**Kick-off: gantry palletizing robot for concrete blocks**

Small block works still stack their boards of fresh blocks by hand or with a truck. They need a gantry palletizing robot that takes each board off the line and piles it. We expect to build 20 a year. Price matters a great deal: this is a cheap machine for its class.

**The load.** A board with blocks weighs up to 400 kg. Boards are 900 mm wide and up to 1,200 mm long, and the blocks cover up to 700 mm of the width. The concrete is still soft and must not crack.

**The line.** A conveyor 650 mm wide brings each board in lengthwise. The board's underside is 300 mm above the floor, and it is centred within 10 mm. The next board may already be waiting when the machine comes back.

**The pile.** Up to six boards. The lowest rests on a base 150 mm high and 650 mm wide, the highest 1,150 mm above the floor. A truck takes the pile out at the far end and needs an opening 1.2 m wide.

**Pace.** One board a minute, all shift.

**Room.** 4.1 m long, 2.1 m wide and 3.1 m high, with the cabinet door shut. The concrete floor can take anchors. The site truck that sets the machine down lifts 1,000 kg, so the whole machine must weigh less.

**Site.** Cement dust, splashed water, and a 400 V three-phase supply with neutral and earth, fused at 16 A. The customer puts up the fence; our machine must obey its gate switch. If power fails at full speed with a full board, the machine must stop before it runs into its end stops, and hold the load.

**Upkeep.** The customer's fitter has hand tools, a saw, a drill, a lathe and a welder. Wearing parts must be catalogue items or simple to make.

Processes and suppliers are open.

# The design

**What one cycle asks**

A full board weighs 400 × 9.81 = 3,924 N, so each long edge carries 1,962 N. Blocks 700 mm wide on a 900 mm board leave 100 mm free at each edge to lift by. The highest board rests at 1,150 mm, so I give the lift 1,200 mm of stroke. The lifting face then runs from 95 to 1,295 mm above the floor, which clears both the 150 mm base and the top layer.

**A carriage that is open below**

A mast with a cantilevered fork would carry the board's centre at least 450 mm out, a tipping moment of 1.8 kN m. A fixed lift would need a powered conveyor for a 2,400 kg pile. A gantry needs neither.

The gantry has six posts and is 3,550 mm long and 1,670 mm wide. The carriage's four columns are tied only lengthwise near the floor, so conveyor and pile pass between them. The stations are 1,925 mm apart. At the front the columns end 1,385 mm from the gantry's face, and the pile starts at 2,110 mm. The truck has 1,380 mm between the rear foot plates.

**Light tube over a long span**

Posts, beams and columns are S235 tube, 100 × 100 × 3 mm. I take the loaded carriage as 830 kg, or 2.04 kN a wheel. With two wheels 1,030 mm apart on the 1,950 mm rear span, the moment is 1.08 kN m, and 1.08 × 10⁶ / 35,400 = 30 MPa. The beam sags about 1.1 mm. A 5 mm wall would add some 220 kg over 40 m of tube. An 80 mm tube is too narrow, because running rail and sensor flag together take 83 mm of the top face.

**Ledges that fold past the waiting board**

The frames come down past a board that is already there. Powered grippers would need actuators and their supply on both frames. Instead, each frame has a hinged ledge on four pawls. The board pushes it up on the way down, and it falls back by its own weight below.

The ledges are 740 mm apart and lap the board by 80 mm, or 70 mm if it lies 10 mm off centre. They need the board at least 260 mm up; it lies at 300. While folding, they pass the blocks by 6.5 mm at worst. Folded, the pawls clear the board's edge by 6 mm.

Each ledge is a 90 × 6 mm flat. Under a full board 1,200 mm long, 1.64 N/mm over the 535 mm between pawls gives at most 1.64 × 535² / 8 / 540 = 109 MPa.

**Two frames on one shaft**

Two lift motors would have to be kept in step electronically. One 35 mm cross shaft does it mechanically. At 121 N m a side, the difference in twist moves one frame only 0.05 mm against the other.

Frames and payload ask 242 N m at the shaft. The 1.5 kW motor gives 10.1 × 60 × 0.63 = 380 N m through its worm gearbox, which is rated for 320. Seventeen-tooth sprockets lift at 128 mm/s. Each 12B chain carries 2.3 kN of its 28.9 kN breaking load. It runs round a bottom idler and back to the frame, so there is no loose end.

With the load at the ledge's tip, a frame tips with 1,962 × 0.178 = 349 N m. Rollers 360 mm apart take that as 970 N a pair, 485 N each.

**A sprocket that walks along a fixed chain**

Driven wheels are the plain choice. On a wet, greasy rail with friction of 0.1, two of them hold 415 × 9.81 × 0.1 × 1.41 = 574 N, with the wedging of a V groove counted in. They would need 57 mm to stop 830 kg from 280 mm/s. There is room for that while the sensors slow the carriage, but if both fail, the limit switch opens only 39 mm before the front end stop.

So a 19-tooth sprocket runs under an 08B chain stretched between the end beams. The 0.55 kW motor gives 3.75 × 20 × 0.8 = 60 N m, or 1,550 N on a 38.6 mm radius. Slowing from 280 to 30 mm/s in 0.6 s takes 350 N.

The chain is straight, so the teeth try to lift it. A shoe keeps it down with a wear strip, 0.3 mm above the side plates. Hardened in one piece, the shoe would last longer, but the customer's fitter couldn't make it. The strip is soft flat bar, 25 × 6 mm and 36 mm long. Two M5 screws hold it from above, so it slides out sideways with the chain in place. Wrapping the chain round idlers would engage more teeth, but adds sprockets, pins and height. I accept more wear instead; whether teeth and strip last under the brake's 2,100 N has yet to be calculated.

**Wheels on a welded gauge**

V-grooved wheels run on angle laid ridge upward, which sheds dust. The right wheels are located on their pins. The left ones float 4 mm either way, because a welded gauge is never exact. Shims under the wheel mounts bring all four to bear. Keepers run 3 mm below a rail on each beam, so no wheel can climb out of its 12 mm groove.

**Stopping, and the cables**

At each station one sensor slows the carriage and a second stops it. A limit switch opens 6 mm further on, 39 mm before the front buffers. The travel brake pulls 2,100 N: 16 mm of braking and 11 mm of reaction, so about 30 mm with the rotor's inertia. The lift brake holds 16 N m; the load asks 242 / 60 = 4.

Emergency stop and gate switch act through a safety relay on two contactors in series. Four screened cables reach the carriage through a drag chain. A plug-in box there gathers the sensor leads.

**Made for twenty a year**

No tooling pays at this number. Frames are sawn tube and laser-cut plate, welded; guards are folded sheet. Wheels and pins are turned from C45, and the travel bearing housing is turned from S235 bar. Gearmotors, chains, sprockets, bearings, switchgear and cabinet are bought.

**Building and servicing it**

The gantry is welded, painted and levelled first. The carriage is fitted out beside it: wheels, lift drive, travel drive, load frames, then lift chains and guards. A crane lowers it onto the rails. Keepers, travel chain, cabinet and cables follow. On site the truck sets the whole machine down, and it is anchored through its six foot plates. Later, jack screws set the rollers and take up the lift chains, and threaded anchors tighten the travel chain.

**Check against the brief**

- 400 kg: to be load-tested; drive, chains and ledges carry it by calculation, but fatigue at the ledges' welds is still to be worked out.
- Conveyor and pile heights: met, 300 mm against the 260 needed, and a lifting face from 95 to 1,295 mm for 150 to 1,150.
- Boards: to be tested. The 6 and 6.5 mm clearances must also cover the frames' side play and blocks that stand off the board's middle. I must add these up before release.
- One board a minute: met. Full lift strokes take 19 s and travel 14 s, about 37 s with ramps and creep. The lift motor gives 242 / 60 / 0.63 = 6.4 of its rated 10.1 N m, so it can run all shift.
- Room: met. 3,640 of 4,100 mm over the feet, 1,865 of 2,100 mm over the stop button, 2,755 of 3,100 mm over the travel motor.
- Truck opening: met, 1,380 mm for 1,200.
- Under 1,000 kg: to be weighed; about 670 kg by first estimate, perhaps 100 kg more as built.
- 400 V, 16 A: met, 5.1 A rated for both motors, 7.7 A at their peak, and at most 2 A for the controls.
- Gate switch: met, through a socket in the cabinet's wall and the safety relay.
- Dust and splashed water: to be tested. The ball bearings are sealed, but the pawls turn on open bushes and the cabinet draws its cooling air through a filter. Should dust get in, the bushes need seals and the cabinet a closed cooler.
- Stopping without power: to be tested; met by calculation. The first sensor slows the carriage 130 mm before the station, so at full speed the front end stop is never nearer than 130 + 45 − 11 = 164 mm, and a brake with twice the reaction time needs 22 + 16 + 3 = 41 mm. Should both sensors fail, the limit switch leaves that brake only 39 mm, and the carriage runs 2 mm into the rubber buffers. The front switch must therefore open at least 2 mm sooner. The lift stops within 13 of at least 33 mm, and its brake holds four times the load.
- Soft blocks uncracked: to be tested, with the ledges' sag of up to 5 mm between pawls. If blocks crack, the ledges must be thicker.
- Upkeep: met. What wears on the chain shoe is a strip that the fitter saws, drills and taps from flat bar, and files at its ends. Left soft, it wears sooner than a hardened shoe, and its life has to be tested. Wheels, rollers, rails, chains and bearings are catalogue items or simple to make.
- Price: not costed; it needs quotes for 20 a year.

Known weak spots: few teeth share the travel pull, and the shoe's strip will wear. Each frame hangs on one chain without a catch. It must get one that a spring throws in when the chain goes slack, worked out for a full frame dropping onto it; that adds weight and cost. Chains and shear points are open, so the machine must not run without its fence.

The catches are still missing from the model that follows. I hold back its release for them.

design.py (build123d, millimetres) builds the pieces and their assembly, and ends with product, the parts list, where each made piece names the folder of its shop programs. Its other words: bodies: what moves as one, the first standing still; joins: how the copies of a body hold; joints: a tree, each at 0 in the pose drawn; stops: copies that meet at the end of a range; loops: pins that close a linkage; couples: gears, screws, belts and cables; followers: pushed along until they touch; cables: drawn only; order: each copy with the way it comes from, and how far; show: about six seconds of the product at work; stands: false if it is held, hung or bolted down; mounted: what a wall, door or bench holds; carries: the load of its use; yearly: how many are made in a year; spec: the ratings, loads, sizes and flows of such a product; drives: what moves each axis; tools: tool points with their payload. Part 1 of 4:

FILE: design.py
"""Gantry palletizing robot: a carriage travels on a six-post gantry and lifts boards of concrete blocks on two chain-hung load frames."""
import math
from types import SimpleNamespace as Sizes

from build123d import *


# x runs across the machine from its middle, y from the gantry's front face to the rear, z up from the floor.
X, Y, Z = Vector(1, 0, 0), Vector(0, 1, 0), Vector(0, 0, 1)
ON, UNDER = (Align.CENTER, Align.CENTER, Align.MIN), (Align.CENTER, Align.CENTER, Align.MAX)
SIDES = (1, -1)  # right, left
ENDS = (-1, 1)  # front, rear

# ---- Standard parts
PITCH = {4: 0.7, 5: 0.8, 6: 1, 8: 1.25, 10: 1.5, 12: 1.75, 16: 2}
CLEAR = {4: 4.5, 5: 5.5, 6: 6.6, 8: 9, 10: 11, 12: 13.5, 16: 17.5}
TAP_DRILL = {4: 3.3, 5: 4.2, 6: 5, 8: 6.8, 10: 8.5, 12: 10.2}
FLANGE_NUTS = {5: (8, 11.8), 6: (10, 14.2), 8: (13, 17.9)}  # DIN 6923: across flats, flange
STUDS = {"Saddle": (5, 10), "Guard": (6, 10), "Keeper": (8, 25), "Buffer": (10, 10)}  # ISO 13918 weld studs, where a tube's wall is too thin to tap
CLINCH = Sizes(d=4, od=7.9, h=2, shank=5.4, shank_l=0.9)  # self-clinching nut M4
WASHER = Sizes(d=13, od=37, t=3)  # ISO 7093 for M12
FLAG_WASHER = Sizes(d=6.4, od=12, t=1.6)  # ISO 7089 for M6
NUTS = {5: (8, 4.7), 10: (16, 8.4), 12: (18, 10.8), 16: (24, 14.8)}  # across flats, height
B6001 = Sizes(d=12, od=28, w=8, rim=17.1)
B6204 = Sizes(d=20, od=47, w=14, rim=28.6)
B6205 = Sizes(d=25, od=52, w=15, rim=33.6)
CLIPS = {  # DIN 471
    12: Sizes(t=1, groove=11.5, slot=1.1, lug=3.3, back=1.8, hole=1.7, wide=3.4, gap=3.3),
    20: Sizes(t=1.2, groove=19, slot=1.3, lug=4, back=2.6, hole=2, wide=4, gap=3.6),
    25: Sizes(t=1.2, groove=23.9, slot=1.3, lug=4.4, back=3, hole=2, wide=4, gap=4.2)}
KEYS = {25: Sizes(b=8, h=7, shaft=4, hub=3.3), 35: Sizes(b=10, h=8, shaft=5, hub=3.3)}  # DIN 6885, by shaft
UCF207 = Sizes(side=117, bolts=92, hole=14, flange=16, hub=90, high=33, middle=19, seat=72, outer=20, rim=46.1, inner=42.9, short=17.5, grub=37.4)
CHAIN_12B = Sizes(pitch=19.05, roller=12.07, b1=11.68, b2=15.62, pin=5.72, wide=22.7, h=16.13, waist=12.9, plate=1.8, tooth=11.1)
CHAIN_08B = Sizes(pitch=12.7, roller=8.51, b1=7.75, b2=11.3, pin=4.45, wide=17, h=11.81, waist=11.81, plate=1.55, tooth=7.2)  # straight side plates
SEAT_FIT, SLIP_FIT, PRESS_FIT = 0.01, 0.02, 0.04  # on the shaft's diameter: k5 under turning inner rings, g6 under standing ones and in hubs, s6 where pressed
RING_FIT = 0.02  # N7 round a bearing's turning outer ring
EDGE = 0.5  # lead-in chamfer
RUN_OUT = 4  # between a thread and its shoulder

# ---- Gantry
WIDTH, LENGTH, HEIGHT = 1670, 3550, 2500
TUBE = 100
WALL = 3
FOOT, FOOT_T, FOOT_HOLES, ANCHOR_HOLE = 190, 10, 150, 14
FRONT_BAY = 1500
POST_X = (WIDTH - TUBE) / 2
POST_YS = (TUBE / 2, FRONT_BAY + TUBE / 2, LENGTH - TUBE / 2)
POST_L = HEIGHT - TUBE - FOOT_T
BEAM_Z = HEIGHT - TUBE / 2
SIDE_RAIL_TOP, SIDE_RAIL_L = 1385, FRONT_BAY - TUBE
LIGHT_WALL = 2  # of the side rails and keeper rails
RAIL, RAIL_T, GAUGE = 40, 5, 1540
RIDGE_Z = HEIGHT + (RAIL + RAIL_T) / math.sqrt(2)
UPSTAND = Sizes(w=120, h=50, t=6, top=2678, front=178, rear=265)
BRACE = Sizes(w=100, t=15, l=185, foot=2405)  # behind the front upstand: leads the chain's pull into the end beam
KEEPER_RAIL = Sizes(w=20, y=200, l=3100, gap=3)  # along each top beam's inner face, that far over the carriage's keepers

# ---- Carriage
MID_Y = 785  # its middle, at the front station
TRAVEL = (-45, 1975)  # buffer to buffer
STATIONS = 1925  # from the conveyor to the pile
COLUMN_X, COLUMN_Y, COLUMN_FOOT = 585, 550, 100
INSIDE_X, OUTSIDE_X = COLUMN_X - TUBE / 2, COLUMN_X + TUBE / 2
HEAD_W, HEAD_L, HEAD_TOP = 1410, 2 * COLUMN_Y + TUBE, 2525
HEAD_Z, HEAD_FOOT = HEAD_TOP - TUBE / 2, HEAD_TOP - TUBE
COLUMN_L = HEAD_FOOT - COLUMN_FOOT
TIE_L, TIE_TOP = 2 * COLUMN_Y - TUBE, COLUMN_FOOT + TUBE
BRIDGE_TOP = 2360
BRIDGE = Sizes(l=2 * INSIDE_X, w=270, h=50, t=4, r=5)
TIE_ZS = (BRIDGE_TOP - BRIDGE.h / 2, TIE_TOP - TUBE / 2)  # upper, lower
DECK, DECK_X = Sizes(l=TIE_L, w=320, h=55, t=4, r=5), -190
GUIDE, GUIDE_T, GUIDE_X, GUIDE_FOOT, GUIDE_L = 30, 3, 570, 130, 2250
GUIDE_RIDGE = HEAD_L / 2 + (GUIDE + GUIDE_T) / math.sqrt(2)
BUFFER = Sizes(d=50, h=40)  # a pair gives 19 at full speed under power; steel meets after 25 in front and 40 at the rear
BUFFER_PAD = Sizes(w=BUFFER.d, l=UPSTAND.h)  # sets the rear buffers out by the depth of the rear upstand
KEEPER = Sizes(x=672, y=455, l=112, w=70, t=12, stud_x=680, studs=40, hole=12)  # under the head by each wheel: lets it rise 3 of its groove's 12

# ---- Wheels
WHEEL = Sizes(od=124, w=34, vee=50, bearing=B6205)  # vee: radius at which the groove's flanks would meet
WHEEL_Y, WHEEL_Z = 515, RIDGE_Z + WHEEL.vee
MOUNT = Sizes(x=715, t=50, w=70, h=78, r=4)  # x: its outer face
MOUNT_SCREWS = Sizes(d=10, apart=46, bore=18, deep=11, relief=13)  # relief: in the tube under each, for its tip when the shim is thin
MOUNT_BLOCK_H = 60  # backs a mount against the wheel's side thrust
PACKING = 2  # under each wheel mount and each foot of the lift gearbox: chosen from 0 to 4 at fitting
SOLE = Sizes(l=100, w=110, t=12)  # spreads a wheel's load over both walls of the tube
SHIM = Sizes(d=25, od=35, t=2)  # DIN 988: one inside each circlip, and four more that locate each right wheel
FLOAT = 4 * SHIM.t  # of the left wheels on their greased pins: takes up 4 either way in the welded gauge
WHEEL_PIN = Sizes(bearing=B6205, play=FLOAT, shim=SHIM.t, span=WHEEL.w + FLOAT, reach=(GAUGE - WHEEL.w - FLOAT) / 2 - MOUNT.x, collar=34, step=32, shank=25 - SLIP_FIT, shank_l=48)
PIN_LOCK = Sizes(screw=(8, 20), neck=20, w=9)  # a set screw in the mount reaches into a neck of the pin
RELIEF = 2  # at the root of a V groove
PIN_END = 4  # beyond the bearings
SOCKET_ROOM = Sizes(pilot=0.2, chips=2)  # of the hole that a hexagon socket is broached in: wider than the flats, and deeper

# ---- Travel drive: a sprocket walks along a chain that is stretched between the upstands
DRIVE_X, DRIVE_Y = -245, 640
TRAVEL_SPROCKET = Sizes(chain=CHAIN_08B, teeth=19, od=82.4, bore=25, hub=60, long=28)
TRAVEL_KEY_TURN = 90 - 5 * 360 / TRAVEL_SPROCKET.teeth  # keys and set screw stand five teeth behind the mesh
TRAVEL_GEAR = Sizes(cd=63, long=144, foot=72, top=102, wide=103, holes=(100, 85), screw=8, flange=110, hub=112, bore=25, sleeve=45, seat=75, worm=32, journal=30, worm_seat=55, key_turn=TRAVEL_KEY_TURN, ratio=20)
TRAVEL_MOTOR = Sizes(flange=120, bolts=100, spigot=80, shaft=19, shaft_l=40, key=6, d=156, body=175, long=280, box=98, box_top=124)  # IEC 80 B14 with brake
TRAVEL_BRAKE = Sizes(od=103, disc=76, disc_t=8, long=43)  # the 8 N m size, its springs set to 5
DRIVE_PLATE = Sizes(x=-120, y=690, l=160, w=250, t=10, screw_xs=(-150, -58), screws=220)
DRIVE_Z = 2612
TRAVEL_R = CHAIN_08B.pitch / 2 / math.sin(math.pi / TRAVEL_SPROCKET.teeth)
TRAVEL_CHAIN_Z = DRIVE_Z + TRAVEL_R
TRAVEL_PINS = (-38, 213)  # the chain's first and last pin, in pitches from the sprocket
TRAVEL_ANCHOR = Sizes(thread=12, head=14, tongue=11.2, nose=6, neck=18, long=130, hole=4.5)
HOUSING = Sizes(x=-158, l=121, od=96, nose=68, taper=25, lip=10, lip_d=44, flat=42, feet=(36, 96), foot_screw=12, screws=74, tap=14, drill=18)
END_FLOAT = 0.5  # of the two bearings between the lip and the cover
COVER_SCREWS = PolarLocations(HOUSING.screws / 2, 4, 45).locations
RISER = Sizes(l=90, w=50, h=DRIVE_Z - HOUSING.flat - HEAD_TOP - DRIVE_PLATE.t)
COVER_X, COVER_T = HOUSING.x + HOUSING.l, 10
# A shoe lies over the chain's straight plates and keeps it in mesh against the teeth's lift, also when the brake snatches. Its soft wear strip is greased with the chain
SHOE = Sizes(l=36, reach=35, t=10, top=57, foot=16, bore=63, gap=0.3, lead=6, flare=1)
SHOE_Z = TRAVEL_R + CHAIN_08B.h / 2 + SHOE.gap  # the strip's underside
STRIP_T = 6
STRIP_SCREWS = [Plane((end * 10, SHOE.top, 16), z_dir=Y).location for end in ENDS]  # beside the chain's plates, which so never reach them
# The gearmotor rides on its shaft, clear of the plate; a torque arm with a rubber bush keeps it from turning and from sliding off
TORQUE_ARM = Sizes(l=150, slope=15, t=10, od=106, bore=76, eye=36)
ARM_EYE = TORQUE_ARM.l * X.rotate(Axis.Z, -TORQUE_ARM.slope)
ARM_BUSH = Sizes(d=10, sleeve=14, od=22, w=12, long=16)
ARM_LUG = Sizes(w=50, h=55, t=10)
TRAVEL_SHAFT = Sizes(x=-285, l=290, d=25, collar=31)
TRAVEL_SEATS = (HOUSING.x + HOUSING.lip + END_FLOAT, COVER_X - B6205.w)
TRAVEL_KEYS = ((DRIVE_X, 50), ((CHAIN_08B.tooth - TRAVEL_SPROCKET.long) / 2, 25))  # middle and length

# ---- Lift drive
LIFT = (-45, 1255)  # buffer to buffer
STROKE = 1200
LIFT_SPROCKET = Sizes(chain=CHAIN_12B, teeth=17, od=111.5, bore=35, hub=76, long=40)
IDLER = Sizes(chain=CHAIN_12B, teeth=LIFT_SPROCKET.teeth, od=LIFT_SPROCKET.od, hub=62)
LIFT_R = CHAIN_12B.pitch / 2 / math.sin(math.pi / LIFT_SPROCKET.teeth)
CHAIN_X, SHAFT_Y, SHAFT_Z = 547.5, MID_Y - LIFT_R, 2217
RISE, CENTRES, TAIL = 77, 101, 6  # pitches: upper anchor to sprocket, sprocket to idler, idler to lower anchor
IDLER_Z = SHAFT_Z - CENTRES * CHAIN_12B.pitch
HOIST_X = -45
LIFT_GEAR = Sizes(cd=90, long=208, foot=103, top=135, wide=130, holes=(140, 100), screw=12, flange=140, hub=140, bore=35, sleeve=60, seat=95, worm=46, journal=40, worm_seat=68, key_turn=180, ratio=60)
LIFT_MOTOR = Sizes(flange=140, bolts=115, spigot=95, shaft=24, shaft_l=50, key=8, d=178, body=205, long=380, box=98, box_top=134)  # IEC 90L B14 with brake
LIFT_BRAKE = Sizes(od=128, disc=96, disc_t=9, long=48)  # 16 N m
HOIST_HOLE = 16  # lets the gearbox settle 2 either way on the line of the two shaft bearings
HANGER = Sizes(w=140, h=160, t=15)
GUARD = Sizes(l=BRIDGE_TOP - BRIDGE.h - TIE_TOP - 2, w=BRIDGE.w, h=101.5, t=1.5, r=2.5, neck=256, ears=560, ear_h=36, foot=65, studs=(530, 220), hole=9)
HEM = Sizes(r=1.5, leg=7)  # turned inward along both flanges of a guard
GUARD_Z = (BRIDGE_TOP - BRIDGE.h + TIE_TOP) / 2
HANGER_X = 614
LIFT_SHAFT = Sizes(d=35, l=1222, fit=0.04)  # f7
LIFT_HUB_X = CHAIN_X + (CHAIN_12B.tooth - LIFT_SPROCKET.long) / 2
LIFT_KEYS = ((HOIST_X, 100), (LIFT_HUB_X, 40), (-LIFT_HUB_X, 40))  # middle and length
IDLER_SOLE = Sizes(l=120, w=90, t=12)  # leads the idler's 9 kN and 290 N m at peak into both walls of the lower tie, at 125 MPa
IDLER_PLATE = Sizes(x=572, z=TIE_TOP + IDLER_SOLE.t, w=80, h=125, t=15, slot=20, jack=(8, 30))
IDLER_PIN = Sizes(bearing=B6204, play=0, shim=0, span=B6204.w, reach=IDLER_PLATE.x - CHAIN_X - B6204.w / 2, collar=34, step=27, shank=16, shank_l=39, plain=11.5, socket=10)
LIFT_ANCHOR = Sizes(thread=12, head=18, tongue=15.4, nose=9, neck=22, long=85, hole=5.8)
ANCHOR_ZS = (SHAFT_Z - RISE * CHAIN_12B.pitch, IDLER_Z + TAIL * CHAIN_12B.pitch)  # the chain's end pins
SET_SCREW, GRUB_SCREW = (8, 12), (8, 8)

# ---- Load frames: y is measured from the carriage's middle
FRAME_TOP, FRAME_FOOT, FRAME_X = 690, 85, 505
UPRIGHT, UPRIGHT_T, UPRIGHT_L = 50, 4, FRAME_TOP - FRAME_FOOT
FRAME_IN, FRAME_OUT = FRAME_X - UPRIGHT / 2, FRAME_X + UPRIGHT / 2
ROLLER = Sizes(od=58, w=26, vee=22, bearing=B6001)
ROLLER_Y, ROLLER_ZS = GUIDE_RIDGE + ROLLER.vee, (660, 300)
ROLLER_PIN = Sizes(bearing=B6001, play=0, shim=0, span=ROLLER.w, reach=5, collar=24, step=16, shank=10, shank_l=26, plain=7.5, socket=6)
CHEEK_X, CHEEK_T = GUIDE_X - ROLLER.w / 2 - ROLLER_PIN.reach, 10
CHEEK_SLOT, TAKE_UP = 8, 3  # how far a roller can be drawn off its rail, and set toward it
ROLLER_JACK = (6, 20)  # sets a roller to its rail at the stroke's tightest place, and holds it there
ROLLER_BOX = Sizes(w=40, h=60, l=CHEEK_X - CHEEK_T - FRAME_IN)
ANCHOR_ANGLE = Sizes(w=55, t=6, l=80)
ANCHOR_BAR = Sizes(w=25, l=FRAME_TOP - ANCHOR_ZS[1], tap=30, drill=36)
OUTER_Y, INNER_Y = ROLLER_Y - (ROLLER_BOX.w + UPRIGHT) / 2, (ANCHOR_ANGLE.l + UPRIGHT) / 2
UPRIGHT_YS = (-OUTER_Y, -INNER_Y, INNER_Y, OUTER_Y)
FRAME_RAIL = Sizes(w=80, h=40, t=4, l=OUTER_Y - INNER_Y - UPRIGHT)
RAIL_GAP = 105
PAD_PLATE = Sizes(l=195, h=RAIL_GAP - 1, t=3, screws=(150, 56))
RAIL_ZS = (FRAME_TOP - FRAME_RAIL.w / 2, FRAME_TOP - 1.5 * FRAME_RAIL.w - RAIL_GAP)
RAILS_FOOT = RAIL_ZS[1] - FRAME_RAIL.w / 2
PAD_Y, PAD_Z = (TIE_L - PAD_PLATE.l) / 2, sum(RAIL_ZS) / 2
PAD_STRAP = Sizes(l=135, w=25, t=6)  # two across the backs of the rails take each pad plate's screws
# The lift's stops lie inside each chain guard, behind its front flange: one post stands on the lower tie, one hangs from the upper, and each carries a buffer.
# A striker on the frame's upper rail runs between them: 4.5 kN at the motor's peak, 110 MPa in the rail
STRIKER = Sizes(w=40, h=FRAME_RAIL.w, t=4, l=85)
STOP = Sizes(x=590, y=SHAFT_Y - 100, w=40, cap=8)
LIFT_BUFFER = Sizes(d=40, h=30, thread=8, stud=20)
STOP_ZS = [RAIL_ZS[0] + lift + end * (STRIKER.h / 2 + LIFT_BUFFER.h) for lift, end in zip(LIFT, ENDS)]  # the buffers' seats
STOP_L = STOP_ZS[0] - STOP.cap - TIE_TOP
PIVOT_Z, PIVOT, PIVOT_HOLE = 120, 12, 12.2
PAWL = Sizes(t=12, boss=16, drop=UPRIGHT / 2, rib=8, tip=3, bush=16)  # folded, its heel is flush with the upright, and its back a ramp of 14 degrees to 14 proud
HEEL = Sizes(l=UPRIGHT - 4 * UPRIGHT_T, t=10, h=12)  # spreads a pawl's thrust of up to 3.1 kN over the upright's wall
PAWL_SLOT = (14, 88)
PAWL_PIN = Sizes(d=PIVOT - 0.06, head=20, head_h=4, grip=UPRIGHT + 0.5)
LEDGE = Sizes(l=1250, w=90, t=6, start=45, drop=UPRIGHT / 2)  # start, drop: its outer top edge from the pivot
LEDGE_SWING = math.degrees(math.atan2(LEDGE.drop, LEDGE.start) + math.acos(UPRIGHT / 2 / math.hypot(LEDGE.start, LEDGE.drop)))

# ---- Cable ways and sensors
CONDUIT = Sizes(d=32, t=1.2, foot=1325, l=1150, clamps=(1570, 2250), cables=12)
CONDUIT_X, CONDUIT_YS = -(WIDTH + CONDUIT.d) / 2, [(TUBE + end * CONDUIT.d) / 2 for end in ENDS]
SADDLE = Sizes(l=98, w=36, t=1.2, studs=80, hole=7)
TRAY = Sizes(x=-895, y=90, z=2448, l=3460, w=100, h=60, wire=4, rung=4.5, pitch=50, brackets=(320, 1720, 3120))
TRAY_FLOOR = TRAY.z + TRAY.wire + TRAY.rung
TRAY_BRACKET = Sizes(w=30, t=12, l=115)
TRAY_CLIP = Sizes(l=44, w=30, t=4)
TOW = Sizes(x=-665, y=1095, z=2595, l=300, w=60, t=6)
DRAG = Sizes(w=75, h=35, inner_w=57, inner_h=25, pitch=55, pin=12, bar=20, divider=3, screws=66, r=75, turn=36, back=3, camber=0.3, lower=6, upper=24)  # turn, back, camber: degrees a link
DRAG_LOW, DRAG_END = TRAY_FLOOR + DRAG.h / 2, TOW.z + TOW.t + DRAG.h / 2
DRAG_SWING = math.degrees(2 * math.asin(DRAG.pitch / 2 / DRAG.r))
DRAG_FOOT = Sizes(l=100, w=30, t=3)
SENSOR = Sizes(d=18, l=65, stand=40, nut=24, nut_h=4, hole=18.5, gap=4)  # M18 x 1
LIMIT = Sizes(barrel=22, neck=10, w=30, t=20, l=50, plunger=12, roller=12, roller_w=4, stand=42, stroke=6, press=4, lead=45)  # final limit switch, M18 x 1; it opens at half of press
RAMP = 30  # of its cams
CAM_LEAD = 5  # it opens so far ahead of a cam's flat
# Travel: the leading sensor slows, the trailing one stops. 40 ms of delay and a 0.6 s ramp take 104 of their pitch; the rest is creep.
# A limit switch opens 6 past each station; from full speed the brake stops the carriage in 30 of the 39 to the front buffers; with 80 ms of delay it takes 41, and runs 2 into them.
TRAVEL_SENSORS = Sizes(y=1040, pitch=130, limit=100, overrun=6)  # limit: from each sensor out to its switch
SENSOR_YS, LIMIT_YS = ([TRAVEL_SENSORS.y + end * (TRAVEL_SENSORS.pitch / 2 + out) for end in ENDS] for out in (0, TRAVEL_SENSORS.limit))
FLAG = Sizes(x=815, w=20, h=12, target=172, cam=70, foot=50, foot_t=5, screw=28, slot=20, slot_w=7)  # its slots shift a station 10 either way
FLAG_SEAT_T = 8  # a tapped flat bar on the beam under each flag
FLAG_Z = HEIGHT + FLAG_SEAT_T
FLAG_L = TRAVEL_SENSORS.pitch + TRAVEL_SENSORS.limit + TRAVEL_SENSORS.overrun + CAM_LEAD + FLAG.cam
FLAG_SEAT_L = FLAG_L + FLAG.foot
FLAG_SLOTS = (FLAG.target + FLAG.screw, FLAG_L + FLAG.screw)  # both behind the target, so that no sensor switches on a screw's head
FLAG_YS = (SENSOR_YS[1], SENSOR_YS[0] + STATIONS)
SENSOR_ARM = Sizes(x=(HEAD_W - TUBE) / 2, z=FLAG_Z + FLAG.h + SENSOR.gap + SENSOR.stand, t=5, root=64, edge=18)
# Lift: a sensor at home and one at the top set the encoder's count. A limit switch opens 12 past each; the brake stops the frames in 13 of the 33 or more to the buffers.
LIFT_FLAG = Sizes(l=64, z=550)
LIFT_CAM = Sizes(flat=60, rise=10, back=25, t=12, overrun=12)  # on the flag's end
LIFT_SENSORS = [(560, LIFT_FLAG.z + up) for up in (0, STROKE)]
LIFT_LIMITS = [(INSIDE_X + LIFT_FLAG.l + LIFT_CAM.t / 2, z + end * (LIFT_CAM.overrun + CAM_LEAD + LIFT_CAM.flat / 2)) for (_, z), end in zip(LIFT_SENSORS, ENDS)]
# The board is 900 wide, centred within 10, with blocks to 700 wide. The ledges fall in under it if it lies 260 or more above the floor.
# The board sensor is set to its edge in a slot; at home a ledge sensor on each side sees a ledge that has stayed up, and bars the lift.
EYE = Sizes(x=578, y=400, w=50, h=220, t=6, ledge=225, board=300, slot=(270, 395))  # their brackets, and heights above the floor
JUNCTION = Sizes(x=-110, y=1150, l=218, w=60, h=26, ears=238, plug=40)  # the sensor box

# ---- Cabinet: u runs to the right of someone at the door, v up, both from its middle
CABINET = Sizes(w=500, h=600, d=210, t=1.5, door=17, lip=20, back=TUBE - WIDTH / 2, y=415, bolts=(430, 530))
BODY_D = CABINET.d - CABINET.door - 1
HINGE = Sizes(u=CABINET.w / 2, z=BODY_D + 0.5, v=275, d=8, l=20, pin=4)
STAY = Sizes(w=40, t=10, lap=90)  # lap: welded down the side rail's inner face
PANEL = Sizes(w=440, h=520, t=2, z=13.5, screws=(400, 490))
PANEL_FACE = PANEL.z + PANEL.t
STOP_AT, LOCK_AT = (0, 200), (-205, 0)
SWITCHES_AT = ((0, 50), (-150, -215), (-50, -215), (50, -215), (150, -215))  # mode; travel, lift, cycle, reset
CONTROL_HOLE = 22.3
INLET = Sizes(v=-225, z=105, w=76, t=6, body=50, deep=35, screws=60)  # in the rear wall
INTERLOCK = Sizes(v=100, z=150)  # in the rear wall: for the site's fence and the conveyor's stop
EARTH = Sizes(u=80, z=60, door=(190, -175), strap=45, deck=(-325, 760), d=6, l=14)  # M6 studs in the cabinet, on its door and back, on the side rail and on the deck
VENT = Sizes(w=120, t=12, hole=92, deep=28, z=100, vs=(-95, 200))  # fan and outlet in the rear wall
LEAD_CLIP = Sizes(l=44, w=20, h=9, t=2, x=-579, zs=(850, 1270, 1650, 2050), xs=(380, 80), u=200, vs=(140, -110), deep=105)  # on the left guard, on the head's rear end, and on both sides of the door's hinge
GLANDS_AT = ((148, 155), (132, 122), (214, 155), (181, 155))  # u and depth: signals, encoder, lift motor, travel motor
LANES = (22.5, 13, -11, -22.5)  # of those cables in tray and drag chain: signals on one side of the divider, motors on the other
RESISTOR = Sizes(u=85, z=123, l=200, w=60, h=20, foot=2, screws=220, gland=(-80, 280))  # on the roof, away from all plastic; gland: in the back wall
DIN = Sizes(l=420, w=35, h=7.5, vs=(205, -15, -220), screws=400)  # TS35
DUCT = Sizes(u=-95, l=230, w=30, h=80, vs=(125, -140), screws=210)  # they end short of the inverters, which have 90 of air above and 95 below
GEAR = {  # switchgear: u, rail, width, height, depth
    "main": (160, 0, 54, 85, 70), "control": (120, 0, 18, 85, 70), "supply": (70, 0, 40, 90, 100), "safety": (20, 0, 45, 99, 110), "plc": (-100, 0, 160, 90, 70),
    "lift": (160, 1, 70, 170, 150), "travel": (80, 1, 70, 170, 150), "k1": (-5, 1, 45, 77, 86), "k2": (-55, 1, 45, 77, 86),
    "lift brake": (-105, 1, 27, 80, 70), "travel brake": (-145, 1, 27, 80, 70), "terminals": (70, 2, 248, 50, 60)}


# ======== Stock sections

def box_tube(w, h, wall, length):
    """Hollow section along z, from 0."""
    with BuildPart() as tube:
        with BuildSketch():
            RectangleRounded(w, h, 2 * wall)
            RectangleRounded(w - 2 * wall, h - 2 * wall, wall, mode=Mode.SUBTRACT)
        extrude(amount=length)
    return tube.part


def mitred_tube(length):
    """One side of a mitred frame, centred on z = 0; its long face looks to +x."""
    with BuildPart() as tube:
        with Locations((0, 0, -length / 2)):
            add(box_tube(TUBE, TUBE, WALL, length))
        for end in ENDS:
            split(bisect_by=Plane((0, 0, end * (length - TUBE) / 2), z_dir=(1, 0, -end)))
    return tube.part


def angle(leg, t, length):
    with BuildPart() as bar:
        with BuildSketch():
            Rectangle(leg, t, align=Align.MIN)
            Rectangle(t, leg, align=Align.MIN)
        extrude(amount=length)
    return bar.part


def channel(size, length):
    """Its back lies on y = 0."""
    with BuildPart() as bar:
        with BuildSketch():
            Rectangle(size.w, size.h, align=(Align.CENTER, Align.MIN))
            with Locations((0, size.t)):
                Rectangle(size.w - 2 * size.t, size.h, align=(Align.CENTER, Align.MIN), mode=Mode.SUBTRACT)
        extrude(amount=length)
    return bar.part


def folded_channel(size, holes=()):
    """Along x; the web's outside lies on z = 0 and the flanges rise. holes: (x, y, diameter) in the web."""
    with BuildPart() as sheet:
        with BuildSketch(Plane.YZ):
            with Locations((0, size.h)):
                RectangleRounded(size.w, 2 * size.h, size.r + size.t)
                RectangleRounded(size.w - 2 * size.t, 2 * (size.h - size.t), size.r, mode=Mode.SUBTRACT)
            Rectangle(size.w + 2, 2 * size.h, mode=Mode.INTERSECT)
        extrude(amount=size.l / 2, both=True)
        for x, y, d in holes:
            with Locations((x, y, size.t)):
                Hole(d / 2, size.t)
    return sheet.part


def plate(l, w, t, holes=(), corner=0):
    """Centred, on z = 0. holes: (x, y, diameter)."""
    with BuildPart() as flat:
        with BuildSketch() as outline:
            Rectangle(l, w)
            if corner:
                fillet(outline.vertices(), corner)
            for x, y, d in holes:
                with Locations((x, y)):
                    Circle(d / 2, mode=Mode.SUBTRACT)
        extrude(amount=t)
    return flat.part


def turned(profile):
    """A closed outline of (radius, z), turned about z."""
    with BuildPart() as body:
        with BuildSketch(Plane.XZ):
            with BuildLine():
                Polyline(*profile, close=True)
            make_face()
        revolve(axis=Axis.Z)
    return body.part


def corners(a, b):
    return [(i * a / 2, j * b / 2) for i in ENDS for j in ENDS]


# ======== Gantry

def make_foot_plate():
    drain = (0, 0, ANCHOR_HOLE)  # vents the post
    return plate(FOOT, FOOT, FOOT_T, [drain, *((x, y, ANCHOR_HOLE) for x, y in corners(FOOT_HOLES, FOOT_HOLES))], corner=5)


def make_post():
    return box_tube(TUBE, TUBE, WALL, POST_L)


def make_side_rail():
    return box_tube(TUBE, TUBE, LIGHT_WALL, SIDE_RAIL_L)


def make_top_beam():
    return mitred_tube(LENGTH)


def make_end_beam():
    return mitred_tube(WIDTH)


def make_running_rail():
    return angle(RAIL, RAIL_T, LENGTH)


def make_keeper_rail():
    return box_tube(KEEPER_RAIL.w, KEEPER_RAIL.w, LIGHT_WALL, KEEPER_RAIL.l)


def upstand(length):
    with BuildPart() as stand:
        add(channel(UPSTAND, length))
        with Locations(Plane((0, 0, length - UPSTAND.top + TRAVEL_CHAIN_Z), z_dir=-Y)):
            Hole(CLEAR[TRAVEL_ANCHOR.thread] / 2, UPSTAND.t)
    return stand.part


def make_front_upstand():
    return upstand(UPSTAND.front)


def make_rear_upstand():
    return upstand(UPSTAND.rear)


def make_upstand_brace():
    return plate(BRACE.w, BRACE.t, BRACE.l)


TRAY_BRACKET_X = -(WIDTH + TRAY_BRACKET.l) / 2


def make_tray_bracket():
    return plate(TRAY_BRACKET.l, TRAY_BRACKET.w, TRAY_BRACKET.t, [(TRAY.x - TRAY_BRACKET_X, 0, CLEAR[4])])


def make_tray_clip():
    return plate(TRAY_CLIP.l, TRAY_CLIP.w, TRAY_CLIP.t, [(0, 0, 4)], corner=3)  # M4


def make_drag_chain_foot():
    return plate(DRAG_FOOT.l, DRAG_FOOT.w, DRAG_FOOT.t, [(side * DRAG.screws / 2, 0, CLEAR[5]) for side in SIDES], corner=3)


def make_station_flag():
    """Along x from the edge that the sensors meet; y is up. Its far end rises to the cam of the limit switch."""
    top, flat = SENSOR_ARM.z + SENSOR_ARM.t - LIMIT.stand + LIMIT.press - FLAG_Z, FLAG_L - FLAG.cam
    with BuildPart() as flag:
        with BuildSketch():
            Polygon((0, 0), (FLAG_L, 0), (FLAG_L, top), (flat, top), (flat - (top - FLAG.h) / math.tan(math.radians(RAMP)), FLAG.h), (0, FLAG.h), align=None)
            Rectangle(FLAG_SEAT_L, FLAG.foot_t, align=Align.MIN)
            with Locations((FLAG.target, FLAG.foot_t)):
                Rectangle(FLAG.foot, FLAG.h, align=Align.MIN, mode=Mode.SUBTRACT)
        extrude(amount=FLAG.w)
        with BuildSketch(Plane.XZ), Locations(*((x, FLAG.w / 2) for x in FLAG_SLOTS)):
            SlotCenterToCenter(FLAG.slot, FLAG.slot_w)
        extrude(amount=-FLAG.foot_t, mode=Mode.SUBTRACT)
    return flag.part


def make_flag_seat():
    return plate(FLAG_SEAT_L, FLAG.w, FLAG_SEAT_T, [(x - FLAG_SEAT_L / 2, 0, 6) for x in FLAG_SLOTS])  # M6


def make_cabinet_stay():
    return plate(CABINET.h + STAY.lap, STAY.w, STAY.t, [((STAY.lap + end * CABINET.bolts[1]) / 2, 0, 8) for end in ENDS])  # M8


def make_conduit():
    with BuildPart() as tube:
        with BuildSketch():
            Circle(CONDUIT.d / 2)
            Circle(CONDUIT.d / 2 - CONDUIT.t, mode=Mode.SUBTRACT)
        extrude(amount=CONDUIT.l)
    return tube.part


PANEL_NUTS = [(u + end * size.screws / 2, v) for u, size in ((0, DIN), (DUCT.u, DUCT)) for v in size.vs for end in ENDS]


def make_mounting_plate():
    return plate(PANEL.w, PANEL.h, PANEL.t, [*((u, v, CLEAR[6]) for u, v in corners(*PANEL.screws)), *((u, v, CLINCH.shank) for u, v in PANEL_NUTS)], corner=5)


# ======== Carriage

def make_column():
    return box_tube(TUBE, TUBE, WALL, COLUMN_L)


def make_upper_tie():
    return box_tube(TUBE, BRIDGE.h, WALL, TIE_L)


def make_lower_tie():
    return box_tube(TUBE, TUBE, WALL, TIE_L)


def make_head_end():
    return mitred_tube(HEAD_W)


MOUNT_XS = [end * MOUNT_SCREWS.apart / 2 for end in ENDS]
MOUNT_RELIEFS = [(MOUNT.x - (MOUNT.t + HEAD_W - TUBE) / 2, -TUBE / 2, end * WHEEL_Y + along) for end in ENDS for along in MOUNT_XS]


def make_head_side():
    """Its top is toward -y."""
    with BuildPart() as tube:
        add(mitred_tube(HEAD_L))
        with Locations(*(Plane(place, z_dir=-Y) for place in MOUNT_RELIEFS)):
            Hole(MOUNT_SCREWS.relief / 2, WALL)
    return tube.part


def make_guide_rail():
    return angle(GUIDE, GUIDE_T, GUIDE_L)


HOIST_BOLTS = [(HOIST_X + x, y) for y, x in corners(*LIFT_GEAR.holes)]  # y from the shaft
HOUSING_BOLTS = [(HOUSING.x + x, DRIVE_Y) for x in HOUSING.feet]
PLATE_BOLTS = [(x, DRIVE_PLATE.y + end * DRIVE_PLATE.screws / 2) for x in DRIVE_PLATE.screw_xs for end in ENDS]
DECK_HOLES = [(y - MID_Y, x - DECK_X, d) for x, y, d in (  # the drive plate's bolts, room for the screw heads under it, and a way to the lift gearbox's screws
    *((x, y, CLEAR[10]) for x, y in PLATE_BOLTS), *((x, y, 22) for x, y in HOUSING_BOLTS), *((x, SHAFT_Y + y, 22) for x, y in HOIST_BOLTS if x < HOIST_X))]
BRIDGE_HOLES = [(x, y, HOIST_HOLE) for x, y in HOIST_BOLTS]
DECK_TAPS = [(JUNCTION.y + end * JUNCTION.ears / 2 - MID_Y, JUNCTION.x - DECK_X) for end in ENDS]  # M4
SPACER = Sizes(l=LIFT_GEAR.wide, w=40, h=BRIDGE_TOP - BRIDGE.t - SHAFT_Z - LIFT_GEAR.foot - PACKING)


def make_bridge():
    return folded_channel(BRIDGE, BRIDGE_HOLES)


def make_gearbox_spacer():
    return plate(SPACER.l, SPACER.w, SPACER.h, [(side * LIFT_GEAR.holes[1] / 2, 0, HOIST_HOLE) for side in SIDES])


def make_gearbox_shim():
    """Open toward -x, so that it slides in round its screw."""
    with BuildPart() as shim:
        with BuildSketch():
            Rectangle(SPACER.l - LIFT_GEAR.holes[1], SPACER.w)
            with Locations((-SPACER.w / 2, 0)):
                SlotCenterToCenter(SPACER.w, CLEAR[LIFT_GEAR.screw], mode=Mode.SUBTRACT)
        extrude(amount=PACKING)
    return shim.part


def make_deck():
    return folded_channel(DECK, [*DECK_HOLES, *((x, y, 4) for x, y in DECK_TAPS)])


def make_drive_plate():
    holes = [*((x, y, CLEAR[HOUSING.foot_screw]) for x, y in HOUSING_BOLTS), *((x, y, CLEAR[10]) for x, y in PLATE_BOLTS)]
    return plate(DRIVE_PLATE.l, DRIVE_PLATE.w, DRIVE_PLATE.t, [(x - DRIVE_PLATE.x, y - DRIVE_PLATE.y, d) for x, y, d in holes], corner=8)


SIDE_TAP = 14  # depth of the tapped holes in a gearbox's side covers


def side_holes(g):
    return [place.position for place in PolarLocations(0.63 * g.foot, 8, 22.5).local_locations]


ARM_SCREWS = side_holes(TRAVEL_GEAR)[::2]


def make_torque_arm():
    """In the gearbox's coordinates."""
    size = TORQUE_ARM
    flank = math.degrees(math.acos((size.od - size.eye) / 2 / size.l))
    below, above = (X.rotate(Axis.Z, end * flank - size.slope) for end in ENDS)
    with BuildPart() as arm:
        with BuildSketch():
            Polygon(size.od / 2 * below, ARM_EYE + size.eye / 2 * below, ARM_EYE + size.eye / 2 * above, size.od / 2 * above, align=None)
            Circle(size.od / 2)
            Circle(size.bore / 2, mode=Mode.SUBTRACT)
            with Locations(ARM_EYE):
                Circle(size.eye / 2)
                Circle(ARM_BUSH.od / 2, mode=Mode.SUBTRACT)  # H7
            with Locations(*ARM_SCREWS):
                Circle(CLEAR[6] / 2, mode=Mode.SUBTRACT)
        extrude(amount=size.t)
    return arm.part


ARM_LUG_Z = HEAD_TOP + DRIVE_PLATE.t + ARM_LUG.h / 2


def make_arm_lug():
    return plate(ARM_LUG.w, ARM_LUG.h, ARM_LUG.t, [(0, DRIVE_Z + ARM_EYE.Y - ARM_LUG_Z, CLEAR[ARM_BUSH.d])])


def make_keeper():
    return plate(KEEPER.l, KEEPER.w, KEEPER.t, [(KEEPER.stud_x - KEEPER.x, end * KEEPER.studs / 2, KEEPER.hole) for end in ENDS], corner=5)


def make_mount_sole():
    return plate(SOLE.l, SOLE.w, SOLE.t, [(x, (MOUNT.t - SOLE.w) / 2, MOUNT_SCREWS.d) for x in MOUNT_XS], corner=5)  # M10


def make_mount_block():
    return box_tube(UPRIGHT, UPRIGHT, UPRIGHT_T, MOUNT_BLOCK_H)


def make_mount_shim():
    return plate(MOUNT.w, MOUNT.t, PACKING, [(x, 0, CLEAR[MOUNT_SCREWS.d]) for x in MOUNT_XS], corner=MOUNT.r)


MOUNT_TOP = HEAD_TOP + SOLE.t + PACKING + MOUNT.h - WHEEL_Z


def make_wheel_mount():
    """The pin's bore lies on z; the foot is toward -y."""
    with BuildPart() as mount:
        with BuildSketch(Plane.XZ.offset(MOUNT.h - MOUNT_TOP)):
            RectangleRounded(MOUNT.w, MOUNT.t, MOUNT.r)
        extrude(amount=-MOUNT.h)
        with Locations((0, 0, MOUNT.t / 2)):
            CounterSinkHole(B6205.d / 2, B6205.d / 2 + EDGE, counter_sink_angle=90)  # H7
        with Locations(Plane((0, MOUNT_TOP, 0), z_dir=Y)):
            Hole(PIN_LOCK.screw[0] / 2, MOUNT_TOP)  # M8
        with Locations(*(Plane((x, MOUNT_TOP, 0), z_dir=Y) for x in MOUNT_XS)):
            CounterBoreHole(CLEAR[MOUNT_SCREWS.d] / 2, MOUNT_SCREWS.bore / 2, MOUNT_SCREWS.deep)
    return mount.part


def make_bearing_hanger():
    """The lift shaft's axis is z; y is up."""
    with BuildPart() as hanger:
        with BuildSketch():
            with Locations((0, BRIDGE_TOP - BRIDGE.h - SHAFT_Z)):
                outline = Rectangle(HANGER.w, HANGER.h, align=(Align.CENTER, Align.MAX))
            fillet(outline.vertices().group_by(Axis.Y)[0], 20)
            with GridLocations(UCF207.bolts, UCF207.bolts, 2, 2):
                Circle(12 / 2, mode=Mode.SUBTRACT)  # M12 for a UCF207 unit
        extrude(amount=HANGER.t)
    return hanger.part


def make_idler_sole():
    return plate(IDLER_SOLE.l, IDLER_SOLE.w, IDLER_SOLE.t)


def make_idler_plate():
    with BuildPart() as stand:
        with BuildSketch():
            outline = Rectangle(IDLER_PLATE.w, IDLER_PLATE.h, align=(Align.CENTER, Align.MIN))
            fillet(outline.vertices().group_by(Axis.Y)[-1], 20)
            with Locations((0, IDLER_Z - IDLER_PLATE.z)):
                SlotCenterToCenter(IDLER_PLATE.slot, CLEAR[IDLER_PIN.shank], rotation=90, mode=Mode.SUBTRACT)  # takes up the chain's slack
        extrude(amount=IDLER_PLATE.t)
        with Locations(Plane((0, IDLER_PLATE.h, IDLER_PLATE.t / 2), z_dir=Y)):
            Hole(IDLER_PLATE.jack[0] / 2, IDLER_PLATE.z + IDLER_PLATE.h - IDLER_Z)  # M8: a jack screw presses the pin down
    return stand.part


def make_buffer_pad():
    return plate(BUFFER_PAD.w, BUFFER_PAD.w, BUFFER_PAD.l)


def make_lift_stop():
    return box_tube(STOP.w, STOP.w, WALL, STOP_L)


def make_stop_cap():
    return plate(STOP.w, STOP.w, STOP.cap, [(0, 0, LIFT_BUFFER.thread)], corner=2 * WALL)  # M8


def make_tow_post():
    return box_tube(UPRIGHT, UPRIGHT, UPRIGHT_T, TOW.z - HEAD_TOP)


TOW_ARM_X = TOW.x + (TOW.w - TOW.l) / 2


def make_tow_arm():
    vent = (TOW.x - TOW_ARM_X, 0, CLEAR[6])
    return plate(TOW.l, TOW.w, TOW.t, [vent, *((TRAY.x + side * DRAG.screws / 2 - TOW_ARM_X, 0, CLEAR[5]) for side in SIDES)])


def make_sensor_post():
    return box_tube(UPRIGHT, UPRIGHT, UPRIGHT_T, SENSOR_ARM.z - HEAD_TOP)


def make_sensor_arm():
    """From its post, at the origin, out over the flags."""
    reach, root, edge = FLAG.x - SENSOR_ARM.x, SENSOR_ARM.root / 2, SENSOR_ARM.edge
    half = LIMIT_YS[1] - TRAVEL_SENSORS.y + edge
    with BuildPart() as arm:
        with BuildSketch() as outline:
            Polygon((-root, -root), (root, -root), (reach - edge, -half), (reach + edge, -half), (reach + edge, half), (reach - edge, half), (root, root), (-root, root), align=None)
            fillet(outline.vertices(), 4)
            Circle(CLEAR[6] / 2, mode=Mode.SUBTRACT)  # vents the post
            with Locations(*((reach, y - TRAVEL_SENSORS.y) for y in SENSOR_YS + LIMIT_YS)):
                Circle(SENSOR.hole / 2, mode=Mode.SUBTRACT)
        extrude(amount=SENSOR_ARM.t)
    return arm.part


def make_sensor_bracket():
    with BuildPart() as bracket:
        with BuildSketch():
            outline = Rectangle(EYE.w, EYE.h, align=(Align.CENTER, Align.MIN))
            fillet(outline.vertices().group_by(Axis.Y)[-1], 8)
            with Locations((0, EYE.ledge - TIE_TOP)):
                Circle(SENSOR.hole / 2, mode=Mode.SUBTRACT)
            with Locations((0, sum(EYE.slot) / 2 - TIE_TOP)):
                SlotCenterToCenter(EYE.slot[1] - EYE.slot[0], SENSOR.hole, rotation=90, mode=Mode.SUBTRACT)
        extrude(amount=EYE.t)
    return bracket.part


GUARD_TOP, GUARD_FOOT = BRIDGE_TOP - GUARD_Z, TIE_TOP - GUARD.foot - GUARD_Z
GUARD_HOLES = [(z - GUARD_Z, end * apart / 2, GUARD.hole) for z, apart in zip(TIE_ZS, GUARD.studs) for end in ENDS]
GUARD_SENSOR_HOLES = [(z - GUARD_Z, OUTSIDE_X + GUARD.t - x, SENSOR.hole) for x, z in LIFT_SENSORS + LIFT_LIMITS]


def guard_web():
    """The guard's web runs on over both ties, with an ear to each side at the top."""
    with BuildSketch() as web:
        with Locations((GUARD_TOP, 0)):
            RectangleRounded(GUARD_TOP - GUARD_FOOT, GUARD.neck, 4, align=(Align.MAX, Align.CENTER))
            RectangleRounded(GUARD.ear_h, GUARD.ears, 4, align=(Align.MAX, Align.CENTER))
    return web.sketch


def make_chain_guard():
    outer = HEM.r + GUARD.t
    with BuildPart() as guard:
        add(folded_channel(GUARD))
        split(bisect_by=Plane.XY.offset(GUARD.h - outer), keep=Keep.BOTTOM)
        with BuildSketch(Plane.YZ):
            with Locations((GUARD.w / 2 - outer, GUARD.h - outer)):
                Circle(outer)
                Circle(HEM.r, mode=Mode.SUBTRACT)
                Rectangle(3 * outer, 2 * outer, align=(Align.CENTER, Align.MAX), mode=Mode.SUBTRACT)
                with Locations((-outer, 0)):
                    Rectangle(GUARD.t, HEM.leg, align=(Align.MIN, Align.MAX))
            mirror(about=Plane.YZ)
        extrude(amount=GUARD.l / 2, both=True)
        extrude(guard_web(), GUARD.t)
        with Locations(*((x, y) for x, y, _ in GUARD_HOLES)):
            Hole(GUARD.hole / 2)
    return guard.part


def make_sensor_guard():
    """The left chain guard, with the lift's sensors and limit switches in its rear flange."""
    with BuildPart() as guard:
        add(make_chain_guard())
        with Locations(*(Plane((x, -GUARD.w / 2, z), z_dir=-Y) for x, z, _ in GUARD_SENSOR_HOLES)):
            Hole(SENSOR.hole / 2, GUARD.t)
    return guard.part


# ======== Wheels, pins and shafts

SHOULDER = 2.5  # behind a bearing's outer ring


def v_wheel(size):
    """Centred on z = 0, with a 90 degree groove and a bearing seat in each face."""
    r, seat = size.od / 2, (size.bearing.od - RING_FIT) / 2
    with BuildPart() as wheel:
        Cylinder(r, size.w)
        Hole(size.bearing.od / 2 - SHOULDER)
        with Locations((0, 0, size.w / 2), (0, 0, -size.w / 2)):
            Cylinder(seat, 2 * size.bearing.w, mode=Mode.SUBTRACT)  # N7
        faces = wheel.edges().filter_by(GeomType.CIRCLE).group_by(Axis.Z)
        chamfer(faces[0] + faces[-1], EDGE)
        with BuildSketch(Plane.XZ):
            Polygon((size.vee, 0), (r + 1, size.vee - r - 1), (r + 1, r + 1 - size.vee), align=None)
            with Locations((size.vee + RELIEF / 2, 0)):
                Rectangle(2 * RELIEF, RELIEF)
        revolve(axis=Axis.Z, mode=Mode.SUBTRACT)
    return wheel.part


def make_wheel():
    return v_wheel(WHEEL)


def make_guide_roller():
    return v_wheel(ROLLER)


def pin_profiles(size):
    """A stub pin's journal side and shank side, each from its tip to the collar's rim. The collar seats on z = 0."""
    r, s, tip = (size.bearing.d - SLIP_FIT) / 2, size.shank / 2, size.reach + size.span + size.shim + PIN_END
    journal = [(r - EDGE, tip), (r, tip - EDGE), (r, size.reach), (size.step / 2, size.reach), (size.step / 2, size.reach - 2), (size.collar / 2, size.reach - 2)]
    shank = [(s - 1, -size.shank_l), (s, 1 - size.shank_l), (s, 0), (size.collar / 2, 0)]
    return journal, shank


def clip_groove(d, z):
    """What a DIN 471 groove takes from a shaft, from z up."""
    clip = CLIPS[d]
    return turned([(clip.groove / 2, z), (d, z), (d, z + clip.slot), (clip.groove / 2, z + clip.slot)])


def stub_pin(size):
    journal, shank = pin_profiles(size)
    with BuildPart() as pin:
        add(turned([(0, journal[0][1]), *journal, *shank[::-1], (0, shank[0][1])]))
        add(clip_groove(size.bearing.d, size.reach + size.span + size.shim), mode=Mode.SUBTRACT)
    return pin.part


def make_wheel_pin():
    with BuildPart() as pin:
        add(stub_pin(WHEEL_PIN))
        add(ring(PIN_LOCK.neck, WHEEL_PIN.collar, -(MOUNT.t + PIN_LOCK.w) / 2, (PIN_LOCK.w - MOUNT.t) / 2), mode=Mode.SUBTRACT)
    return pin.part


def socket_pin(size):
    """A stub pin that a lock nut fastens; a key in the hexagon socket in its tip holds it meanwhile."""
    tip, pilot = size.reach + size.span + PIN_END, (size.socket + SOCKET_ROOM.pilot) / 2
    floor = tip - size.socket - SOCKET_ROOM.chips
    with BuildPart() as pin:
        add(stub_pin(size))
        add(turned([(0, tip), (pilot, tip), (pilot, floor), (0, floor - 0.6 * pilot)]), mode=Mode.SUBTRACT)
        add(hexagon(size.socket, tip - size.socket, tip), mode=Mode.SUBTRACT)
    return pin.part


def make_roller_pin():
    return socket_pin(ROLLER_PIN)


def make_idler_pin():
    return socket_pin(IDLER_PIN)

def keyway(d, z, length):
    """What a DIN 6885 keyway takes from a shaft along z, on its +x side."""
    key = KEYS[d]
    with BuildPart() as slot:
        with BuildSketch(Plane((d / 2 - key.shaft, 0, z), x_dir=Z, z_dir=X)):
            SlotOverall(length, key.b)
        extrude(amount=key.h)
    return slot.part


def make_lift_shaft():
    with BuildPart() as shaft:
        Cylinder((LIFT_SHAFT.d - LIFT_SHAFT.fit) / 2, LIFT_SHAFT.l)
        chamfer(shaft.edges().filter_by(GeomType.CIRCLE), EDGE)
        for x, length in LIFT_KEYS:
            add(keyway(LIFT_SHAFT.d, x, length), mode=Mode.SUBTRACT)
    return shaft.part


def travel_shaft_profiles():
    """The gearbox end and the sprocket end, each from its tip to the collar's rim."""
    r, seat, collar = (TRAVEL_SHAFT.d - SLIP_FIT) / 2, (TRAVEL_SHAFT.d + SEAT_FIT) / 2, TRAVEL_SHAFT.collar / 2
    ends = ((0, TRAVEL_SEATS[0] + B6205.w - TRAVEL_SHAFT.x, 1), (TRAVEL_SHAFT.l, TRAVEL_SEATS[1] - TRAVEL_SHAFT.x, -1))
    return [[(r - EDGE, tip), (r, tip + way * EDGE), (r, z - way * (B6205.w + 1)), (seat, z - way * B6205.w), (seat, z), (collar, z)] for tip, z, way in ends]


def make_travel_shaft():
    left, right = travel_shaft_profiles()
    with BuildPart() as shaft:
        add(turned([(0, 0), *left, *right[::-1], (0, TRAVEL_SHAFT.l)]))
        for x, length in TRAVEL_KEYS:
            add(keyway(TRAVEL_SHAFT.d, x - TRAVEL_SHAFT.x, length), mode=Mode.SUBTRACT)
    return shaft.part


def make_bearing_housing():
    r, seat, lip = HOUSING.od / 2, B6205.od / 2, HOUSING.lip_d / 2
    with BuildPart() as housing:
        add(turned([(lip, 0), (HOUSING.nose / 2, 0), (r, HOUSING.taper), (r, HOUSING.l - EDGE), (r - EDGE, HOUSING.l), (seat + EDGE, HOUSING.l),
                    (seat, HOUSING.l - EDGE), (seat, HOUSING.lip), (lip, HOUSING.lip)]))  # H7 for two 6205
        split(bisect_by=Plane((0, -HOUSING.flat, 0), z_dir=Y))  # the foot
        with Locations(*(Plane((0, -HOUSING.flat, z), z_dir=-Y) for z in HOUSING.feet)):
            Hole(HOUSING.foot_screw / 2, HOUSING.flat)  # M12
        with Locations((0, 0, HOUSING.l)), Locations(*COVER_SCREWS):
            Hole(6 / 2, HOUSING.tap)  # M6
            Hole(TAP_DRILL[6] / 2, HOUSING.drill)
    return housing.part


def make_housing_riser():
    return plate(RISER.l, RISER.w, RISER.h, [(x - sum(HOUSING.feet) / 2, 0, CLEAR[HOUSING.foot_screw]) for x in HOUSING.feet])


def make_housing_cover():
    with BuildPart() as cover:
        with BuildSketch():
            Circle(HOUSING.od / 2)
            Circle(HOUSING.lip_d / 2, mode=Mode.SUBTRACT)
            with Locations(*COVER_SCREWS):
                Circle(CLEAR[6] / 2, mode=Mode.SUBTRACT)
        extrude(amount=COVER_T)
    return cover.part


def make_wear_strip():
    """A length of flat bar in the chain shoe's coordinates, flared at both ends."""
    half, top = SHOE.l / 2, SHOE_Z + STRIP_T
    with BuildPart() as strip:
        with BuildSketch(Plane.XY.offset(SHOE.t)):
            Polygon((half, top), (-half, top), (-half, SHOE_Z + SHOE.flare), (SHOE.lead - half, SHOE_Z), (half - SHOE.lead, SHOE_Z), (half, SHOE_Z + SHOE.flare), align=None)
        extrude(amount=SHOE.reach - SHOE.t)
        with Locations(*STRIP_SCREWS):
            Hole(5 / 2, SHOE.top)  # M5
    return strip.part


def make_chain_shoe():
    """Its yoke seats on the housing cover (z = 0) and straddles the sprocket's hub; y is up."""
    r, crown = HOUSING.od / 2, Vector(SHOE.l / 2, SHOE.top)
    flank = r * crown.normalized().rotate(Axis.Z, -math.degrees(math.acos(r / crown.length)))  # where the flat crown's shoulders run into the rim
    with BuildPart() as shoe:
        with BuildSketch():
            Circle(r)
            Polygon((0, 0), flank, crown, (-crown.X, crown.Y), (-flank.X, flank.Y), align=None)
            Circle(SHOE.bore / 2, mode=Mode.SUBTRACT)
            with Locations((0, SHOE.foot)):
                Rectangle(HOUSING.od, HOUSING.od, align=(Align.CENTER, Align.MIN), mode=Mode.INTERSECT)
            with Locations(*COVER_SCREWS[:2]):
                Circle(CLEAR[6] / 2, mode=Mode.SUBTRACT)
        extrude(amount=SHOE.t)
        with BuildSketch(), Locations((0, SHOE.top)):
            Rectangle(SHOE.l, SHOE.top - SHOE_Z - STRIP_T, align=(Align.CENTER, Align.MAX))  # the lip over the wear strip
        extrude(amount=SHOE.reach)
        with Locations(*STRIP_SCREWS):
            Hole(CLEAR[5] / 2, SHOE.top)
    return shoe.part


def chain_anchor(size):
    """The chain's end pin lies on x; the threaded stem points to -z."""
    with BuildPart() as anchor:
        with Locations((0, 0, size.nose)):
            Cylinder(size.head / 2, size.nose + size.neck, align=UNDER)
        Cylinder(size.thread / 2, size.long, align=UNDER)
        chamfer(anchor.edges().filter_by(GeomType.CIRCLE).sort_by(Axis.Z)[0], 1)
        with GridLocations(size.tongue + size.head, 0, 2, 1):
            Box(size.head, size.head, 2 * size.nose + 2, mode=Mode.SUBTRACT)  # flats for the connecting link
        Cylinder(size.hole / 2, size.head, rotation=(0, 90, 0), mode=Mode.SUBTRACT)
    return anchor.part


def make_lift_anchor():
    return chain_anchor(LIFT_ANCHOR)


def make_travel_anchor():
    return chain_anchor(TRAVEL_ANCHOR)


# ======== Load frames

def make_upright():
    with BuildPart() as upright:
        add(box_tube(UPRIGHT, UPRIGHT, UPRIGHT_T, UPRIGHT_L))
        with BuildSketch(Plane.YZ.offset(-UPRIGHT / 2)):
            SlotOverall(2 * PAWL_SLOT[1], PAWL_SLOT[0], rotation=90)
        extrude(amount=UPRIGHT_T, mode=Mode.SUBTRACT)
        with Locations(Plane((0, 0, PIVOT_Z - FRAME_FOOT), z_dir=Y)):
            Hole(PIVOT_HOLE / 2)
    return upright.part


def make_frame_rail():
    return channel(FRAME_RAIL, FRAME_RAIL.l)


def make_anchor_angle():
    return angle(ANCHOR_ANGLE.w, ANCHOR_ANGLE.t, ANCHOR_ANGLE.l)


def make_anchor_bar():
    """The chain's lower end pin lies on x; the lift anchor screws into the top."""
    size = LIFT_ANCHOR
    with BuildPart() as bar:
        with Locations((0, 0, ANCHOR_BAR.l)):
            Box(ANCHOR_BAR.w, ANCHOR_BAR.w, ANCHOR_BAR.l + size.nose, align=UNDER)
            Hole(size.thread / 2, ANCHOR_BAR.tap)  # M12
            Hole(TAP_DRILL[size.thread] / 2, ANCHOR_BAR.drill)
        with GridLocations(size.tongue + ANCHOR_BAR.w, 0, 2, 1):
            Box(ANCHOR_BAR.w, ANCHOR_BAR.w, 2 * size.nose + 2, mode=Mode.SUBTRACT)  # flats for the connecting link
        Cylinder(size.hole / 2, ANCHOR_BAR.w, rotation=(0, 90, 0), mode=Mode.SUBTRACT)
    return bar.part


def make_lift_flag():
    return plate(ANCHOR_BAR.w, ANCHOR_BAR.w, LIFT_FLAG.l)


def make_lift_cam():
    """Its flat lies on y = 0."""
    half, foot = LIFT_CAM.flat / 2, LIFT_CAM.flat / 2 + LIFT_CAM.rise / math.tan(math.radians(RAMP))
    with BuildPart() as cam:
        with BuildSketch():
            Polygon((half, 0), (-half, 0), (-foot, -LIFT_CAM.rise), (-foot, -LIFT_CAM.back), (foot, -LIFT_CAM.back), (foot, -LIFT_CAM.rise), align=None)
        extrude(amount=LIFT_CAM.t)
    return cam.part


def make_pad_plate():
    return plate(PAD_PLATE.l, PAD_PLATE.h, PAD_PLATE.t, [(x, y, CLEAR[6]) for x, y in corners(*PAD_PLATE.screws)])


def make_pad_strap():
    return plate(PAD_STRAP.w, PAD_STRAP.l, PAD_STRAP.t, [(0, end * PAD_PLATE.screws[1] / 2, 6) for end in ENDS])  # M6


def make_striker():
    return box_tube(STRIKER.w, STRIKER.h, STRIKER.t, STRIKER.l)


def make_roller_box():
    return box_tube(ROLLER_BOX.w, ROLLER_BOX.h, WALL, ROLLER_BOX.l)


def make_roller_cheek():
    """+x points away from the guide rail."""
    with BuildPart() as cheek:
        with BuildSketch(), Locations((CHEEK_SLOT / 2, 0)):
            RectangleRounded(ROLLER_BOX.w + CHEEK_SLOT, ROLLER_BOX.h, 2 * WALL)
            with Locations((-TAKE_UP / 2, 0)):
                SlotCenterToCenter(CHEEK_SLOT + TAKE_UP, CLEAR[ROLLER_PIN.shank], mode=Mode.SUBTRACT)
        extrude(amount=CHEEK_T)
        with Locations(Plane((ROLLER_BOX.w / 2 + CHEEK_SLOT, 0, CHEEK_T / 2), z_dir=X)):
            Hole(ROLLER_JACK[0] / 2, ROLLER_BOX.w / 2)  # M6
    return cheek.part


def make_heel_block():
    return plate(HEEL.t, HEEL.h, HEEL.l)


def make_pawl():
    """Pivots on z; +x points to the board. Under load its heel bears on the heel block in the upright's foot."""
    heel, seat, reach = UPRIGHT_T + HEEL.t - UPRIGHT / 2, -LEDGE.drop - LEDGE.t, LEDGE.start + LEDGE.w - 5
    with BuildPart() as pawl:
        with BuildSketch():
            Circle(PAWL.boss)
            Polygon((heel, 0), (heel, -PAWL.drop), (LEDGE.start, seat - PAWL.rib), (reach, seat - PAWL.tip), (reach, seat), (LEDGE.start, seat), (LEDGE.start, -LEDGE.drop), (10, 10), align=None)
            Circle(PAWL.bush / 2, mode=Mode.SUBTRACT)  # H7
        extrude(amount=PAWL.t)
    return pawl.part


def make_ledge():
    return plate(LEDGE.w, LEDGE.t, LEDGE.l)
